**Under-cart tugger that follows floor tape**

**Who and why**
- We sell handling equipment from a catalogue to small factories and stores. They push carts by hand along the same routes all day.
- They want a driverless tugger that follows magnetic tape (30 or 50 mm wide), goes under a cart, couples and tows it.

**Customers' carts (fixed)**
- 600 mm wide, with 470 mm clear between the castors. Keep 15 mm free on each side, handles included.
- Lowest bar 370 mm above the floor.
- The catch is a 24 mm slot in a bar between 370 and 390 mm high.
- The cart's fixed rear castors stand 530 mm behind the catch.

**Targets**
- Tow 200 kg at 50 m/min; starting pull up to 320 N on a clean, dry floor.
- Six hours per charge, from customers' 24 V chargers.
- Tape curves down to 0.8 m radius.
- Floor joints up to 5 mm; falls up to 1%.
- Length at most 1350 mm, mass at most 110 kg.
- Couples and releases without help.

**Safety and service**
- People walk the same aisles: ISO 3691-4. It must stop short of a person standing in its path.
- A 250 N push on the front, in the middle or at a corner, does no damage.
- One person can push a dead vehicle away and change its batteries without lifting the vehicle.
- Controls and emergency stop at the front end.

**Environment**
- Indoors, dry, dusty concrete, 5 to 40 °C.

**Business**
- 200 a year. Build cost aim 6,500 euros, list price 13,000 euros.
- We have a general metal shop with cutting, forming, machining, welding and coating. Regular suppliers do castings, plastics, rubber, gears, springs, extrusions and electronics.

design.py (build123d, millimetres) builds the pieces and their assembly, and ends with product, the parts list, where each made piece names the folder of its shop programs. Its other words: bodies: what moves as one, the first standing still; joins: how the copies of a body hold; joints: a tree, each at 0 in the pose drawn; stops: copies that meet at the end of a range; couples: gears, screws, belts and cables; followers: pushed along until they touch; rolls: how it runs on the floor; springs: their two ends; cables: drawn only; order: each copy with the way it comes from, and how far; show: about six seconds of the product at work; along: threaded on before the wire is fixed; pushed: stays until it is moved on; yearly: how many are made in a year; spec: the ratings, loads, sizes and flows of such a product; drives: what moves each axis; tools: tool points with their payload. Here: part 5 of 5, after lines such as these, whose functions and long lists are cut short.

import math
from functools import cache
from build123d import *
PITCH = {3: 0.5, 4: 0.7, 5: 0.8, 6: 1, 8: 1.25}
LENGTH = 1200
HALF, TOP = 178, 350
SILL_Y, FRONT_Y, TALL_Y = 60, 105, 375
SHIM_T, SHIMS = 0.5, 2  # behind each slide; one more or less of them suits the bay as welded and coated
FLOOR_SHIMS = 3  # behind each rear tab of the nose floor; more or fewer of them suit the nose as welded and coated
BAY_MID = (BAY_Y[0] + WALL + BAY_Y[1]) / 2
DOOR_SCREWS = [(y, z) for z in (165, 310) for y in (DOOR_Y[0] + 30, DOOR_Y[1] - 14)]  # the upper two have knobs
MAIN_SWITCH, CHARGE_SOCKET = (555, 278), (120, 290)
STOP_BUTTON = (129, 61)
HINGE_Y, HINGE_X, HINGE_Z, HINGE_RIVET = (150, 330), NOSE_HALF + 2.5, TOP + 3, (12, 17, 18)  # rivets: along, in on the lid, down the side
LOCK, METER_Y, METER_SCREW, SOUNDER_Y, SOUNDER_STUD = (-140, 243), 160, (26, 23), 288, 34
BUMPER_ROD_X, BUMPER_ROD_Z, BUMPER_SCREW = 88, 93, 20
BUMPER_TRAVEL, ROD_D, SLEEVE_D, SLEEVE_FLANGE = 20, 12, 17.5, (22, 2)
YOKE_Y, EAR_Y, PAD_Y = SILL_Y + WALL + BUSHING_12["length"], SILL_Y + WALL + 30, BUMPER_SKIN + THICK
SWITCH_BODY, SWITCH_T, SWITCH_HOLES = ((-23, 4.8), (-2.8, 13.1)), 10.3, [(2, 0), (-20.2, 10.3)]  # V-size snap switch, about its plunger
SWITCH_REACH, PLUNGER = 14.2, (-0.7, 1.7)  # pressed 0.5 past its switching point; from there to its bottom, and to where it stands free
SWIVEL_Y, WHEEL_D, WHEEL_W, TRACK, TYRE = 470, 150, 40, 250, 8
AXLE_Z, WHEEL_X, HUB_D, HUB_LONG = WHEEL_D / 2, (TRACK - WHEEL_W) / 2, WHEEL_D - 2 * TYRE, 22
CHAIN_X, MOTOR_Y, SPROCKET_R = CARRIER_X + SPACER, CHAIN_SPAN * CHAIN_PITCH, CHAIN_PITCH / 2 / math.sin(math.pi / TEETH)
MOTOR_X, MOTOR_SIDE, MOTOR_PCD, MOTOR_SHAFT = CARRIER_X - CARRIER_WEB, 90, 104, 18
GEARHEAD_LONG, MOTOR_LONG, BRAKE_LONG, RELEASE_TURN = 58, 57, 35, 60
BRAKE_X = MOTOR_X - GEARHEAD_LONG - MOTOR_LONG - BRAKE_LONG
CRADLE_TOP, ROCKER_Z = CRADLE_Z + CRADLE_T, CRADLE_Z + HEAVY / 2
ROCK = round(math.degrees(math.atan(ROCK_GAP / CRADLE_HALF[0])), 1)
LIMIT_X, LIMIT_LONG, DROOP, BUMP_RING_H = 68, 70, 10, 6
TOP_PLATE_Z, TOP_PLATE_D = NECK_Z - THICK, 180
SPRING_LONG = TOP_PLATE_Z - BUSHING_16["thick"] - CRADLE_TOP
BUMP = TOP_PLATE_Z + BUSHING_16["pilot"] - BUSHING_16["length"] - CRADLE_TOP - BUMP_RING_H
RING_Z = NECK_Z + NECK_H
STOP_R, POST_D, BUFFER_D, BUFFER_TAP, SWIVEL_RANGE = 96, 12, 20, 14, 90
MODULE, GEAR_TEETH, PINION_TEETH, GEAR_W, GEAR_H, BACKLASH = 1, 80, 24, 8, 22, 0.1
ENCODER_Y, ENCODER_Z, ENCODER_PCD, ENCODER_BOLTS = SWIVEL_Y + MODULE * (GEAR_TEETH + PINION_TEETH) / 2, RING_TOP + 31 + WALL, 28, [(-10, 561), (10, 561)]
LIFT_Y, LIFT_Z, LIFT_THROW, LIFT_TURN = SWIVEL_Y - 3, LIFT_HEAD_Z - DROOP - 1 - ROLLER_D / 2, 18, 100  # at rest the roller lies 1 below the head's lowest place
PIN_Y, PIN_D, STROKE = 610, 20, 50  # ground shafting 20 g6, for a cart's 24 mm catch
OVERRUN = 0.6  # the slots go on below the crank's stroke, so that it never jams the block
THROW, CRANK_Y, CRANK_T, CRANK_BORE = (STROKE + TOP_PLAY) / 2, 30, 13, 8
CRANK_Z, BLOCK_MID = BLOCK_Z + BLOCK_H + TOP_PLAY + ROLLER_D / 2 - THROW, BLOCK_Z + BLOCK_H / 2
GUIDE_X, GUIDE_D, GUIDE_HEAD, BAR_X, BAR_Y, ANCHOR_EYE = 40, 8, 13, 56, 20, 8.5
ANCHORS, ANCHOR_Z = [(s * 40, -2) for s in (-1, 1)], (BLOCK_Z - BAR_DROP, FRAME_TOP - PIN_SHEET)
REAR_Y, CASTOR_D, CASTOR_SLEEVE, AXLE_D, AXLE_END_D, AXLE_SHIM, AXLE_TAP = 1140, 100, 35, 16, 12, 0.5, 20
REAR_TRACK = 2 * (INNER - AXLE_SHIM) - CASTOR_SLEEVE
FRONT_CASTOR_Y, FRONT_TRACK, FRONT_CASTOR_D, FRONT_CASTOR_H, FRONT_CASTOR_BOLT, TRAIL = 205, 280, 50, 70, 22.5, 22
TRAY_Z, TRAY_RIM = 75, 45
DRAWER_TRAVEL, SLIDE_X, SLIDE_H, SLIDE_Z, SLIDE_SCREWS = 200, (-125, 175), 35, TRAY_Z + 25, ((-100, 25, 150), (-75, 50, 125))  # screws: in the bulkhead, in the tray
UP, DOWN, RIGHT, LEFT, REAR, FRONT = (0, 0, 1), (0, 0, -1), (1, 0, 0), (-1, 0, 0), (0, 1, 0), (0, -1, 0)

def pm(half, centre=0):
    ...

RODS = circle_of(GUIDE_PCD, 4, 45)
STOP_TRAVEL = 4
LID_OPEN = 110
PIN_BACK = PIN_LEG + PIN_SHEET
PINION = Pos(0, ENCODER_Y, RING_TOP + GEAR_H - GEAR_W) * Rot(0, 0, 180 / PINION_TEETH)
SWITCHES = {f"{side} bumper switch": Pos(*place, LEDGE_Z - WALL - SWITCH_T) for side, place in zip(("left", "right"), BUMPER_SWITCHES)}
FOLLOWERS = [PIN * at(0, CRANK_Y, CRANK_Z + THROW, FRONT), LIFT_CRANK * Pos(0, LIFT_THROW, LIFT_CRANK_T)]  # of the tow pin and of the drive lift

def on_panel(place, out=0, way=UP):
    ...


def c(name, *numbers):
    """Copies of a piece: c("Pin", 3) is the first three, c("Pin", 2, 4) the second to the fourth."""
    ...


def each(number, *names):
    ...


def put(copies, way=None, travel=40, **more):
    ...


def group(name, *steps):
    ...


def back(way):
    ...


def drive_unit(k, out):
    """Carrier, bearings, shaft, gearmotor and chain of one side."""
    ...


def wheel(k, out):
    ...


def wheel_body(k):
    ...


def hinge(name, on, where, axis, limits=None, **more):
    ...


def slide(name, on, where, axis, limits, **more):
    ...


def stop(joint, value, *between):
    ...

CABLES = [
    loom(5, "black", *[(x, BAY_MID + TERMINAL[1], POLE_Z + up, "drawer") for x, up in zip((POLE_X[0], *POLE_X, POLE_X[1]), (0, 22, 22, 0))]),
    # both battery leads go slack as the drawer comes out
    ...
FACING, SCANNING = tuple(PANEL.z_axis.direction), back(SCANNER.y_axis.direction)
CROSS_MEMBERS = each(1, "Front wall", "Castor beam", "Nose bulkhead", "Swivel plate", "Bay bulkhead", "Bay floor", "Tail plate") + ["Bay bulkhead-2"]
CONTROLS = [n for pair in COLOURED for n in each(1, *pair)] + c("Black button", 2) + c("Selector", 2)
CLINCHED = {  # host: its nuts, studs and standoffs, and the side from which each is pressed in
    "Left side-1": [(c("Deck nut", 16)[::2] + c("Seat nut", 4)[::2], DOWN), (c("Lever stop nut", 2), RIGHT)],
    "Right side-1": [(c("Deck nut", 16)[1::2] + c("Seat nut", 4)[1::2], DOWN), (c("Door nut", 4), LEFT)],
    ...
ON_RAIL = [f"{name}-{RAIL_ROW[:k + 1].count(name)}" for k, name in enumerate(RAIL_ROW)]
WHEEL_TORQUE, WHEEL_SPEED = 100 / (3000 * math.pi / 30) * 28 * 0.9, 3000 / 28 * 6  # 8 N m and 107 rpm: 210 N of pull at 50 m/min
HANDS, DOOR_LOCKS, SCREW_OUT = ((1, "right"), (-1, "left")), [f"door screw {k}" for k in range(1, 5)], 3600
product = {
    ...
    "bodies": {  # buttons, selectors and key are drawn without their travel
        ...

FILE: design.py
        "swivel": each(1, "Top plate", "Neck", "Stop post", "Post screw", "Slewing inner ring", "Swivel gear") + c("Guide bushing", 4) + c("Guide screw", 16) + c("Neck screw", 8) + c("Gear screw", 4),
        "suspension": each(1, "Cradle", "Lift rod", "Lift rod screw", "Lift head", "Lift head screw") + c("Rocker pin", 2) + c("Guide rod", 4) + c("Rod screw", 4)
        + c("Bump ring", 4) + c("Limit screw", 2) + c("Suspension spring", 4),

        "rocker": each(1, "Base plate", "Sensor bracket", "Tape sensor", "Lead clip", "Lead clip screw") + [n for name, count in (
            ("Wheel carrier", 2), ("Bearing outer ring", 4), ("Bearing spacer", 2), ("Bearing retainer", 2), ("Retainer screw", 8), ("Gearhead", 2), ("Drive motor", 2), ("Motor brake", 2),
            ("Motor bolt", 8), ("Chain", 2), ("Chain guard", 2), ("Guard screw", 4), ("Carrier screw", 6), ("Carrier dowel", 4), ("Sensor bracket screw", 2), ("Tape sensor screw", 2),
            ("Motor washer", 8), ("Tape sensor nut", 2), ("Sensor spacer", 2), ("Rocker block", 2), ("Rocker bush", 2), ("Rocker screw", 4)) for n in c(name, count)],
        "right wheel": wheel_body(1), "left wheel": wheel_body(2),
        **{f"{side} motor": each(k, "Gearhead shaft", "Motor key", "Motor sprocket", "Sprocket screw") for k, side in ((1, "right"), (2, "left"))},
        **{f"{side} castor": each(k, "Castor wheel", "Castor tyre") for k, side in ((1, "left"), (2, "right"))},
        **{f"{side} front {part}": [f"Front castor {piece}-{k}"] for k, side in ((1, "left"), (2, "right")) for part, piece in (("fork", "fork"), ("castor", "wheel"))},
        "right brake release": ["Brake lever-1"], "left brake release": ["Brake lever-2"],
        "drive lift": each(1, "Lift shaft", "Lift lever", "Lever knob", "Lift crank", "Cross pin") + ["Follower stud-2"], "lift roller": ["Follower roller-2"],
        "drawer": each(1, "Battery tray", "Battery door", "Battery strap", "Pole fuse") + c("Slide screw", 7, 12) + c("Tray nut", 4) + c("Door screw", 4)
        + [n for name in ("Inner rail", "Battery", "Battery pad", "Glide strip", "Strap screw", "Strap nut", "Hold-down nut", "Strap pad") for n in c(name, 2)],
        **{name: [screw] for name, screw in zip(DOOR_LOCKS, c("Door screw", 5, 6) + c("Door knob", 2))},
        "encoder": each(1, "Encoder shaft", "Encoder pinion", "Pinion screw"),
        "pin crank": each(1, "Pin motor shaft", "Crank", "Crank screw", "Follower stud"), "roller": ["Follower roller-1"],
        "tow pin": each(1, "Tow pin", "Pin block", "Pin buffer", "Pin set screw", "Spring bar") + [n for name in ("Shoulder screw", "Spring anchor", "Bar spacer", "Bar screw") for n in c(name, 2)],
        "bumper": each(1, "Bumper face", "Bumper yoke") + [n for name in ("Bumper cap", "Bumper stop", "Bumper pad", "Pad screw", "Bumper rod", "Stop sleeve", "Yoke screw") for n in c(name, 2)] + c("Bumper screw", 4),
        "lid": each(1, "Lid", "Meter", "Meter face", "Sounder", "Lock body") + ["Small ring nut-2"] + c("Moving leaf", 2) + c("Lid rivet", 4) + c("Meter screw", 4) + c("Meter nut", 4)
        + c("Sounder stud", 2) + c("Sounder nut", 2),
        "lid lock": each(1, "Lock plug", "Lock tongue", "Tongue screw"), "main switch": ["Main switch lever-1"], "stop button": ["Stop head-1"],
        **{name: [f"Switch plunger-{k}"] for k, name in enumerate(SWITCHES, 1)},
    },
    "joins": [  # the chassis is MIG welded in a jig, nose cover and bumper TIG welded and ground
        # screws of the drive module and its lift, rear axle, ballast, pin unit, bumper, scanner, battery strap and lock go in with threadlocker, which is not listed as a join
        *[[member, side, "weld"] for member in CROSS_MEMBERS for side in each(1, "Left side", "Right side")],
        ["Swivel plate-1", "Nose bulkhead-1", "weld"], *[["Bay floor-1", wall, "weld"] for wall in c("Bay bulkhead", 2)],
        *[[member, side, "weld"] for member in each(1, "Panel frame", "Nose back") for side in each(1, "Left nose side", "Right nose side")],
        *[[cap, member, "weld"] for cap in c("Bumper cap", 2) for member in ["Bumper face-1", *c("Bumper stop", 2)]], ["Lift lever-1", "Lift shaft-1", "weld"],
        *[["Cross pin-1", host, "press"] for host in each(1, "Lift crank", "Lift shaft")],
        *[[nut, host, "press"] for host, sets in CLINCHED.items() for nuts, _ in sets for nut in nuts],
        *[[part, host, "press"] for parts, host in ((c("Rocker pin", 2), "Cradle-1"), (c("Bracket dowel", 2), "Swivel plate-1"), (c("Carrier dowel", 2), "Wheel carrier-1"),
                                                    (c("Carrier dowel", 3, 4), "Wheel carrier-2")) for part in parts],
        *[[f"Rocker bush-{k}", f"Rocker block-{k}", "press"] for k in (1, 2)], *[[*each(k, "Bump ring", "Guide rod"), "press"] for k in range(1, 5)], ["Pin buffer-1", "Tow pin-1", "press"],
        *[[tie, host, "glue"] for tie, host in zip(c("Cable tie", 4), ["Left side-1", *c("Motor driver", 2), "Nose floor-1"])], *[[pad, "Battery strap-1", "glue"] for pad in c("Strap pad", 2)],
        *[[f"Drive tyre-{k}", f"Wheel hub-{k}", "overmould"] for k in (1, 2)],
        *[[unit, "DIN rail-1", "snap"] for unit in ON_RAIL], *[[pad, "Battery tray-1", "glue"] for pad in c("Battery pad", 2) + c("Glide strip", 2)],
    ],
    "joints": [
        hinge("swivel", "frame", (0, SWIVEL_Y, RING_Z), UP, pm(SWIVEL_RANGE)),
        slide("suspension", "swivel", (0, SWIVEL_Y, TOP_PLATE_Z), UP, (-DROOP, BUMP)),
        hinge("rocker", "suspension", (0, SWIVEL_Y, ROCKER_Z), REAR, pm(ROCK)),
        *[hinge(f"{side} wheel", "rocker", (s * TRACK / 2, SWIVEL_Y, AXLE_Z), RIGHT) for s, side in HANDS],
        *[hinge(f"{side} motor", "rocker", (s * MOTOR_X, SWIVEL_Y + s * MOTOR_Y, AXLE_Z), RIGHT) for s, side in HANDS],
        *[hinge(f"{side} brake release", "rocker", (s * BRAKE_X, SWIVEL_Y + s * MOTOR_Y, AXLE_Z), (-s, 0, 0), (0, RELEASE_TURN), holds_by=each(k, "Motor brake", "Brake lever"))
          for k, (s, side) in enumerate(HANDS, 1)],
        *[hinge(f"{side} castor", "frame", (s * REAR_TRACK / 2, REAR_Y, CASTOR_D / 2), RIGHT) for s, side in HANDS],
        *[hinge(f"{side} front fork", "frame", (s * FRONT_TRACK / 2, FRONT_CASTOR_Y, FRONT_CASTOR_H), UP) for s, side in HANDS],
        *[hinge(f"{side} front castor", f"{side} front fork", (s * FRONT_TRACK / 2, FRONT_CASTOR_Y + TRAIL, FRONT_CASTOR_D / 2), RIGHT) for s, side in HANDS],
        *[hinge(name, "frame", (HALF, y, z), RIGHT, (0, SCREW_OUT), type="screw", pitch=PITCH[5], comes_out=True) for name, (y, z) in zip(DOOR_LOCKS, DOOR_SCREWS)],
        slide("drawer", "frame", (0, BAY_MID, SLIDE_Z), RIGHT, (0, DRAWER_TRAVEL), after=dict.fromkeys(DOOR_LOCKS, SCREW_OUT)),
        hinge("drive lift", "frame", (-HALF, LIFT_Y, LIFT_Z), RIGHT, (0, LIFT_TURN)),
        hinge("lift roller", "drive lift", (FOLLOWERS[1] * Pos(0, 0, 5)).position, RIGHT),
        hinge("encoder", "frame", (0, ENCODER_Y, ENCODER_Z), UP),
        hinge("pin crank", "frame", (0, PIN_Y + PIN_BACK, CRANK_Z), REAR),
        hinge("roller", "pin crank", (0, PIN_Y + CRANK_Y - 5, CRANK_Z + THROW), REAR),
        slide("tow pin", "frame", (0, PIN_Y, TOP), UP, (-STROKE - OVERRUN, 0)),
        slide("bumper", "frame", (0, SILL_Y, BUMPER_ROD_Z), REAR, (0, BUMPER_TRAVEL)),
        hinge("lid", "frame", (HINGE_X, HINGE_Y[0], HINGE_Z), REAR, (0, LID_OPEN), after={"lid lock": 90}, holds_by=["Fixed leaf-1", "Moving leaf-1"]),
        hinge("lid lock", "lid", (*LOCK, TOP), UP, (0, 90), holds_by=["Lock body-1", "Lock plug-1"]),
        hinge("main switch", "frame", (HALF, *MAIN_SWITCH), RIGHT, (0, 90), holds_by=["Main switch-1", "Main switch lever-1"]),
        slide("stop button", "frame", on_panel(STOP_BUTTON).position, back(FACING), (0, STOP_TRAVEL), holds_by=["Stop body-1", "Stop head-1"]),
        *[slide(name, "frame", (place * Pos(0, SWITCH_REACH, SWITCH_T / 2)).position, REAR, PLUNGER) for name, place in SWITCHES.items()],
    ],
    "stops": [
        stop("swivel", SWIVEL_RANGE, "Stop post-1", "Buffer-1"), stop("swivel", -SWIVEL_RANGE, "Stop post-1", "Buffer-2"),
        stop("suspension", BUMP, "Bump ring-1", "Guide bushing-1"), stop("suspension", -DROOP, "Limit screw-1", "Top plate-1"),
        *[stop("rocker", end, "Base plate-1", "Cradle-1") for end in pm(ROCK)], *[stop("drawer", end, "Inner rail-1", "Outer rail-1") for end in (0, DRAWER_TRAVEL)],
        *[stop(f"{side} brake release", end, *each(k, "Brake lever", "Motor brake")) for k, (_, side) in enumerate(HANDS, 1) for end in (0, RELEASE_TURN)],
        stop("drive lift", 0, "Lift lever-1", "Lever stop-1"), stop("drive lift", LIFT_TURN, "Lift lever-1", "Lever stop-2"),
        stop("tow pin", 0, "Pin buffer-1", "Pin bushing-1"), stop("tow pin", -STROKE - OVERRUN, "Shoulder screw-1", "Pin frame-1"),
        stop("bumper", 0, "Bumper yoke-1", "Bumper bushing-1"), stop("bumper", BUMPER_TRAVEL, "Bumper stop-1", "Front wall-1"),
        stop("lid", 0, "Lid-1", "Left nose side-1"), stop("lid", LID_OPEN, "Moving leaf-1", "Fixed leaf-1"),
        *[stop(joint, value, *pair) for joint, end, pair in (("lid lock", 90, ("Lock plug-1", "Lock body-1")), ("main switch", 90, ("Main switch lever-1", "Main switch-1")),
                                                             ("stop button", STOP_TRAVEL, ("Stop head-1", "Stop body-1"))) for value in (0, end)],
        *[stop(name, end, *each(k, "Switch plunger", "Limit switch")) for k, name in enumerate(SWITCHES, 1) for end in PLUNGER],
    ],
    "couples": [
        *[{"follows": f"{side} motor", "drive": f"{side} wheel", "between": each(k, "Motor sprocket", "Wheel sprocket"), "belt": f"Chain-{k}"} for k, side in ((1, "right"), (2, "left"))],
        {"follows": "encoder", "drive": "swivel", "ratio": -GEAR_TEETH / PINION_TEETH, "between": ["Encoder pinion-1", "Swivel gear-1"]},
    ],
    "followers": [{"joint": "tow pin", "between": ["Pin block-1", "Follower roller-1"], "toward": 1}, {"joint": "suspension", "between": ["Lift head-1", "Follower roller-2"], "pushed": True},
                  *[{"joint": name, "between": [f"Switch plunger-{k}", "Bumper yoke-1"], "toward": 1} for k, name in enumerate(SWITCHES, 1)]],
    "springs": [
        *[{"copy": name, "from": ["suspension", [x, SWIVEL_Y + y, CRADLE_TOP]], "to": ["swivel", [x, SWIVEL_Y + y, CRADLE_TOP + SPRING_LONG]]} for name, (x, y) in zip(c("Suspension spring", 4), RODS)],
        *[{"copy": name, "from": ["bumper", [x, PAD_Y + SLEEVE_FLANGE[1], BUMPER_ROD_Z]], "to": ["frame", [x, SILL_Y, BUMPER_ROD_Z]]} for name, x in zip(c("Bumper spring", 2), pm(BUMPER_ROD_X))],
        *[{"copy": name, "from": ["tow pin", [x, PIN_Y + y, ANCHOR_Z[0] + ANCHOR_EYE]], "to": ["frame", [x, PIN_Y + y, ANCHOR_Z[1] - ANCHOR_EYE]]}
          for name, (x, y) in zip(c("Pin spring", 2), ANCHORS)],
    ],
    "rolls": {"along": list(FRONT), "wheels": [["right wheel", "Drive tyre-1"], ["left wheel", "Drive tyre-2"], ["left castor", "Castor tyre-1"], ["right castor", "Castor tyre-2"],
                                               ["left front castor", "Front castor wheel-1"], ["right front castor", "Front castor wheel-2"]]},
    "drives": [
        *[{"joint": f"{side} wheel", "by": each(k, "Gearhead", "Gearhead shaft"), "rated": round(WHEEL_TORQUE), "peak": 12, "speed": round(WHEEL_SPEED), "brake": True} for k, side in ((1, "right"), (2, "left"))],
        {"joint": "pin crank", "by": ["Pin motor-1", "Pin motor shaft-1"], "rated": 3, "peak": 6, "speed": 27 * 6, "brake": True},  # it has no brake, but its worm locks itself
    ],
    "tools": [{"on": "Tow pin-1", "at": [0, PIN_Y, TOP + STROKE / 2], "payload_kg": 0}],
    "cables": CABLES,
    "order": [
        *[group(host, put(host), *[put(nuts, way, 14) for nuts, way in sets]) for host, sets in CLINCHED.items()],
        put("@Left side-1"), *[put("@" * (member in CLINCHED) + member, RIGHT, 80) for member in CROSS_MEMBERS], put("@Right side-1", RIGHT, 80),
        put(c("Grommet", 5), REAR, 20),
        put("Ballast bar-1", DOWN, 160), put(c("Axle shim", 3, 6), DOWN), put(c("Ballast screw", 2), LEFT), put(c("Ballast screw", 3, 4), RIGHT),
        group("rear wheels", put("Rear axle-1"), *[put(each(k, "Castor sleeve", "Castor wheel", "Castor tyre"), way, 50) for k, way in ((1, LEFT), (2, RIGHT))]),
        put("@rear wheels", DOWN, 110), put(c("Axle shim", 2), DOWN), put("Castor bolt-1", LEFT), put("Castor bolt-2", RIGHT),
        # bumper and front sensors
        put(c("Bumper bushing", 2), REAR, 60), put(c("Bushing screw", 8), path=[[0, 70, 0], [0, 0, -110]]),
        *[step for k in (1, 2) for step in (group(f"switch {k}", put(f"Nut plate-{k}"), put(each(k, "Limit switch", "Switch plunger"), UP)), put(f"@switch {k}", REAR))],
        put(c("Switch screw", 4), UP, 110), put("Cable clip-1", path=[[0, 0, 15], [0, -110, 0]]), put("Clip screw-1", UP, 110),
        group("scanner", put("Scanner-1"), put("Scanner bracket-1", SCANNING, 60), put(c("Scanner screw", 2), SCANNING)), put("@scanner", FRONT, 100), put(c("Bracket bolt", 2), FRONT),
        put(c("Bumper spring", 2), FRONT),
        group("bumper shell", put("Bumper face-1"), put("Bumper cap-2", DOWN), put(c("Bumper stop", 2), REAR), put("Bumper cap-1", UP)),
        *[step for k in (1, 2) for step in (group(f"bumper guide {k}", put(f"Bumper rod-{k}"), put(f"Bumper pad-{k}", FRONT), put(f"Pad screw-{k}", FRONT), put(f"Stop sleeve-{k}", REAR, 120)),
                                            put(f"@bumper guide {k}", FRONT, 130))],
        put("Bumper yoke-1", REAR), put(c("Yoke screw", 2), REAR), put("@bumper shell", FRONT, 60), put(c("Bumper screw", 4), FRONT),
        put(each(1, "Radio", "Radio cover"), FRONT, 60), put(c("Radio screw", 2), REAR, 20),
        group("nose floor", put("@Nose floor-1"), put("Floor grommet-1", UP), put("Cable tie-4", DOWN)),
        put("@nose floor", path=[[0, 0, -30], [0, 140, 0], [0, 0, -170]]), put("Wall grommet-1", FRONT, 20),
        put(c("Floor washer", 5), FRONT), put(c("Floor bolt", 5), FRONT),
        *[put(c("Floor shim", 2 * k + 1, 2 * k + 2), DOWN) for k in range(FLOOR_SHIMS)], put(c("Floor washer", 6, 7), REAR), put(c("Floor bolt", 6, 7), REAR),
        put([n for k in (1, 2) for n in each(k, "Front castor plate", "Front castor fork", "Front castor wheel")], DOWN, 80), put(c("Front castor bolt", 8), DOWN, 80),
        group("tag reader", put("Tag reader-1"), put("@Reader bracket-1", UP), put(c("Reader screw", 2), UP)), put("@tag reader", path=[[0, 40, 0], [0, 0, -80]]), put(c("Reader screw", 3, 4), DOWN),
        # drive module
        put(c("Buffer", 2), DOWN, 250), put(c("Buffer screw", 2), UP, 120), put(c("Bracket dowel", 2), UP, 120),
        drive_unit(1, RIGHT), drive_unit(2, LEFT),
        group("swivel head", put("Top plate-1"), put(c("Guide bushing", 4), DOWN, 50), put(c("Guide screw", 16), DOWN, 50), put("Neck-1", UP), put(each(1, "Slewing outer ring", "Slewing inner ring"), UP),
              put(c("Neck screw", 8), DOWN, 60), put("Swivel gear-1", UP), put(c("Gear screw", 4), UP), put("Stop post-1", UP, 80), put("Post screw-1", DOWN)),
        *[group(f"pivot {k}", put(f"Rocker block-{k}"), put(f"Rocker bush-{k}", way)) for k, way in ((1, FRONT), (2, REAR))],
        group("cradle", put("Cradle-1"), put("Rocker pin-1", REAR), put("Rocker pin-2", FRONT), put("@pivot 1", REAR), put("@pivot 2", FRONT)),
        group("drive module", put("Base plate-1"), put("@drive unit 1", DOWN, 60), put("@drive unit 2", DOWN, 110), put(c("Carrier screw", 6), UP), *wheel(1, RIGHT), *wheel(2, LEFT),
              put("@Sensor bracket-1", FRONT), put(c("Sensor bracket screw", 2), UP), put(c("Sensor spacer", 2), FRONT), put("Tape sensor-1", FRONT), put(c("Tape sensor screw", 2), FRONT, 60),
              put("Lead clip-1", UP), put("Lead clip screw-1", UP), put("@cradle", UP), put(c("Rocker screw", 4), UP, 120),
              put(c("Suspension spring", 4), UP, 100), put(c("Bump ring", 4), UP, 100), put("@swivel head", UP, 90), put(c("Limit screw", 2), UP, 150),
              put(c("Guide rod", 4), UP, 140), put(c("Rod screw", 4), UP, 150)),
        put("@drive module", DOWN, 290), put(c("Ring screw", 8), UP, 120),
        group("angle sensor", put("Encoder bracket-1"), put(each(1, "Encoder", "Encoder shaft"), UP), put(c("Encoder screw", 3), DOWN), put("Encoder pinion-1", DOWN),
              put("Pinion screw-1", tuple(PINION.x_axis.direction))),
        put("@angle sensor", UP, 110), put(c("Encoder bracket screw", 2), UP, 110),
        *[put(f"Motor driver-{k}", path=[[0, 0, 25], [x, 10, 0], [0, 0, 80]]) for k, x in ((1, 30), (2, -30))], put(c("Driver screw", 4), UP, 130),
        # drive lift
        group("lift bearing", put("Lift bracket-1"), put("Lift bush-2", RIGHT)), put("@lift bearing", UP, 100), put(c("Lift bracket screw", 2), UP, 110), put("Lift bush-1", LEFT), put(c("Lever stop", 2), LEFT),
        group("lift lever", put("Lift shaft-1"), put("Lift lever-1", LEFT), put("Lever knob-1", LEFT)), put("@lift lever", LEFT, 170),
        group("lift crank", put("Lift crank-1"), put(each(2, "Follower stud", "Follower roller"), RIGHT)), put("@lift crank", path=[[20, 0, 0], [0, 0, 60]]), put("Cross pin-1", UP, 60),
        group("lift rod", put("Lift rod-1"), put("Lift head-1", UP), put("Lift head screw-1", UP)), put("@lift rod", UP, 220), put("Lift rod screw-1", DOWN, 160),
        # supply and electrics
        put(each(1, "Main switch", "Main switch lever"), RIGHT), put("Switch block-1", path=[[-55, 0, 0], [0, 0, 100]]), put(c("Cable tie", 2, 3), UP, 80),
        put("Cable tie-1", RIGHT, 60), put("Wall tie-1", LEFT, 60), put("Tie screw-1", RIGHT), put("Charge socket-1", REAR), put("Ring nut-10", path=[[0, -40, 0], [-30, 0, 0], [0, 0, 100]]),
        put(each(1, "Battery socket", "Battery plug"), REAR), put("Fuse holder-1", REAR), put(c("Plug screw", 4), REAR),
        *[step for k, way in ((1, REAR), (2, FRONT))
          for step in (*[put(shim, way) for shim in c("Slide shim", SHIMS * (k - 1) + 1, SHIMS * k)], put(each(k, "Outer rail", "Inner rail"), way), put(c("Slide screw", 3 * k - 2, 3 * k), way))],
        group("electrics", put("@Electrical plate-1"), put("Control board-1", UP), put(c("Board screw", 6), UP), put("DIN rail-1", UP), put(c("Rail screw", 2), UP),
              put(ON_RAIL, UP, 20)),
        put("@electrics", UP, 190), put(c("Plate screw", 4), UP, 60),
        # tow pin
        group("pin slide", put("Pin block-1"), put(c("Bar spacer", 2), DOWN), put("Spring bar-1", DOWN), put(c("Bar screw", 2), DOWN), put(c("Spring anchor", 2), UP),
              put("Tow pin-1", UP), put("Pin set screw-1", FRONT), put("Pin buffer-1", UP, 160)),
        group("pin unit", put("Pin frame-1"), put(each(1, "Pin motor", "Pin motor shaft"), REAR), put(c("Pin motor screw", 4), FRONT), put("Crank-1", FRONT), put("Crank screw-1", DOWN),
              put(each(1, "Follower stud", "Follower roller"), FRONT), put("Pin bushing-1", FRONT, 140), put(c("Pin bushing screw", 4), DOWN, 20), put(c("Spring anchor", 3, 4), DOWN, 20),
              put(c("Pin sensor", 2), REAR), put(c("Sensor nut", 2), FRONT), put(c("Sensor nut", 3, 4), REAR),
              put("@pin slide", DOWN, 270), put(c("Shoulder screw", 2), REAR, 50), put("Pin spring-1", LEFT), put("Pin spring-2", RIGHT),  # they are stretched and hooked in
              put(each(1, "Pin unit socket", "Pin unit plug"), REAR), put(c("Plug screw", 5, 6), REAR), put("Wiper-1", UP, 70), put("Front deck-1", UP, 70), put(c("Pin frame screw", 6), UP)),
        put("@pin unit", UP, 220), put(c("Deck screw", 10), UP),
        # nose cover
        group("nose shell", put("Left nose side-1"), put(each(1, "Panel frame", "Nose back"), RIGHT), put("Right nose side-1", RIGHT)),
        group("lid", put("@Lid-1"), put(each(1, "Meter", "Meter face"), UP), put(c("Meter screw", 4), UP), put("Sounder-1", DOWN),
              put(c("Sounder nut", 2), DOWN), put(each(1, "Lock body", "Lock plug"), UP), put("Small ring nut-2", DOWN), put("Lock tongue-1", DOWN), put("Tongue screw-1", DOWN)),
        group("panel", put("Panel-1"), put(CONTROLS + each(1, "Stop body", "Stop head", "Screen", "Screen glass"), FACING, 60), put(c("Ring nut", 9), back(FACING), 60),
              put("Screen clamp-1", back(FACING)), put(c("Screen screw", 2), back(FACING))),
        put("@nose shell", UP, 140), put(c("Seat screw", 4), UP, 140), put(each(1, "Key switch", "Switch key"), RIGHT), put("Small ring nut-1", LEFT),
        put("@lid", path=[[8, 0, 0], [0, 0, 50]]), put(c("Fixed leaf", 2) + c("Moving leaf", 2), UP), put(c("Lid rivet", 4), UP), put(c("Side rivet", 4), RIGHT),  # they go in plain and are then set
        put("@panel", FACING, 70), put(c("Panel screw", 6), FACING),
        # batteries last
        group("strap", put("Battery strap-1"), put(c("Strap pad", 2), DOWN)), group("tray", put("@Battery tray-1"), put("Battery pad-1", RIGHT), put("Battery pad-2", LEFT), put(c("Glide strip", 2), UP, 50)),
        put("@tray", RIGHT, 370), *[put(c("Slide screw", first, first + 2), path=[[0, y, 0], [0, 0, 60], [300, 0, 0]]) for first, y in ((7, 40), (10, -40))],
        *[put(battery, path=[[0, 0, TRAY_RIM], [370, 0, 0]]) for battery in c("Battery", 2)],
        put("@strap", UP, 120), put(c("Strap screw", 2), UP, 300), put(c("Hold-down nut", 2), UP, 100), put("Pole fuse-1", UP, 120),
        put("Battery door-1", RIGHT), put(c("Door screw", 6) + c("Door knob", 2), RIGHT), put("Rear deck-1", UP), put(c("Deck screw", 11, 16), UP),
    ],
    "show": [
        {"move": {"pin crank": 180}, "seconds": 1.1}, {"move": {"roll": 250}, "seconds": 1}, {"move": {"pin crank": 360}, "seconds": 1.1}, {"move": {"roll": 900}, "seconds": 1.4},
        # the swivel has no motor: the wheels turn it by running at different speeds
        *[{"move": {"swivel": turn}, "seconds": seconds} for turn, seconds in ((-70, 0.7), (70, 1), (0, 0.6))],
    ],
    "spec": {  # 320 N is the pull of both wheels at their peak torque
        "size": [None, LENGTH, None], "grams": 103000,
        "volts": 24, "run_hours": 6,
        "loads": [{"on": "Tow pin-1", "newtons": 320, "way": list(REAR), "at": [0, PIN_Y, TOP + 30]},
                  *[{"on": "Bumper face-1", "newtons": 250, "way": list(REAR), "at": [x, y, BUMPER_ROD_Z]} for x, y in ((0, 0), (170, 5.5))]],  # in the middle, and on a corner
    },
}
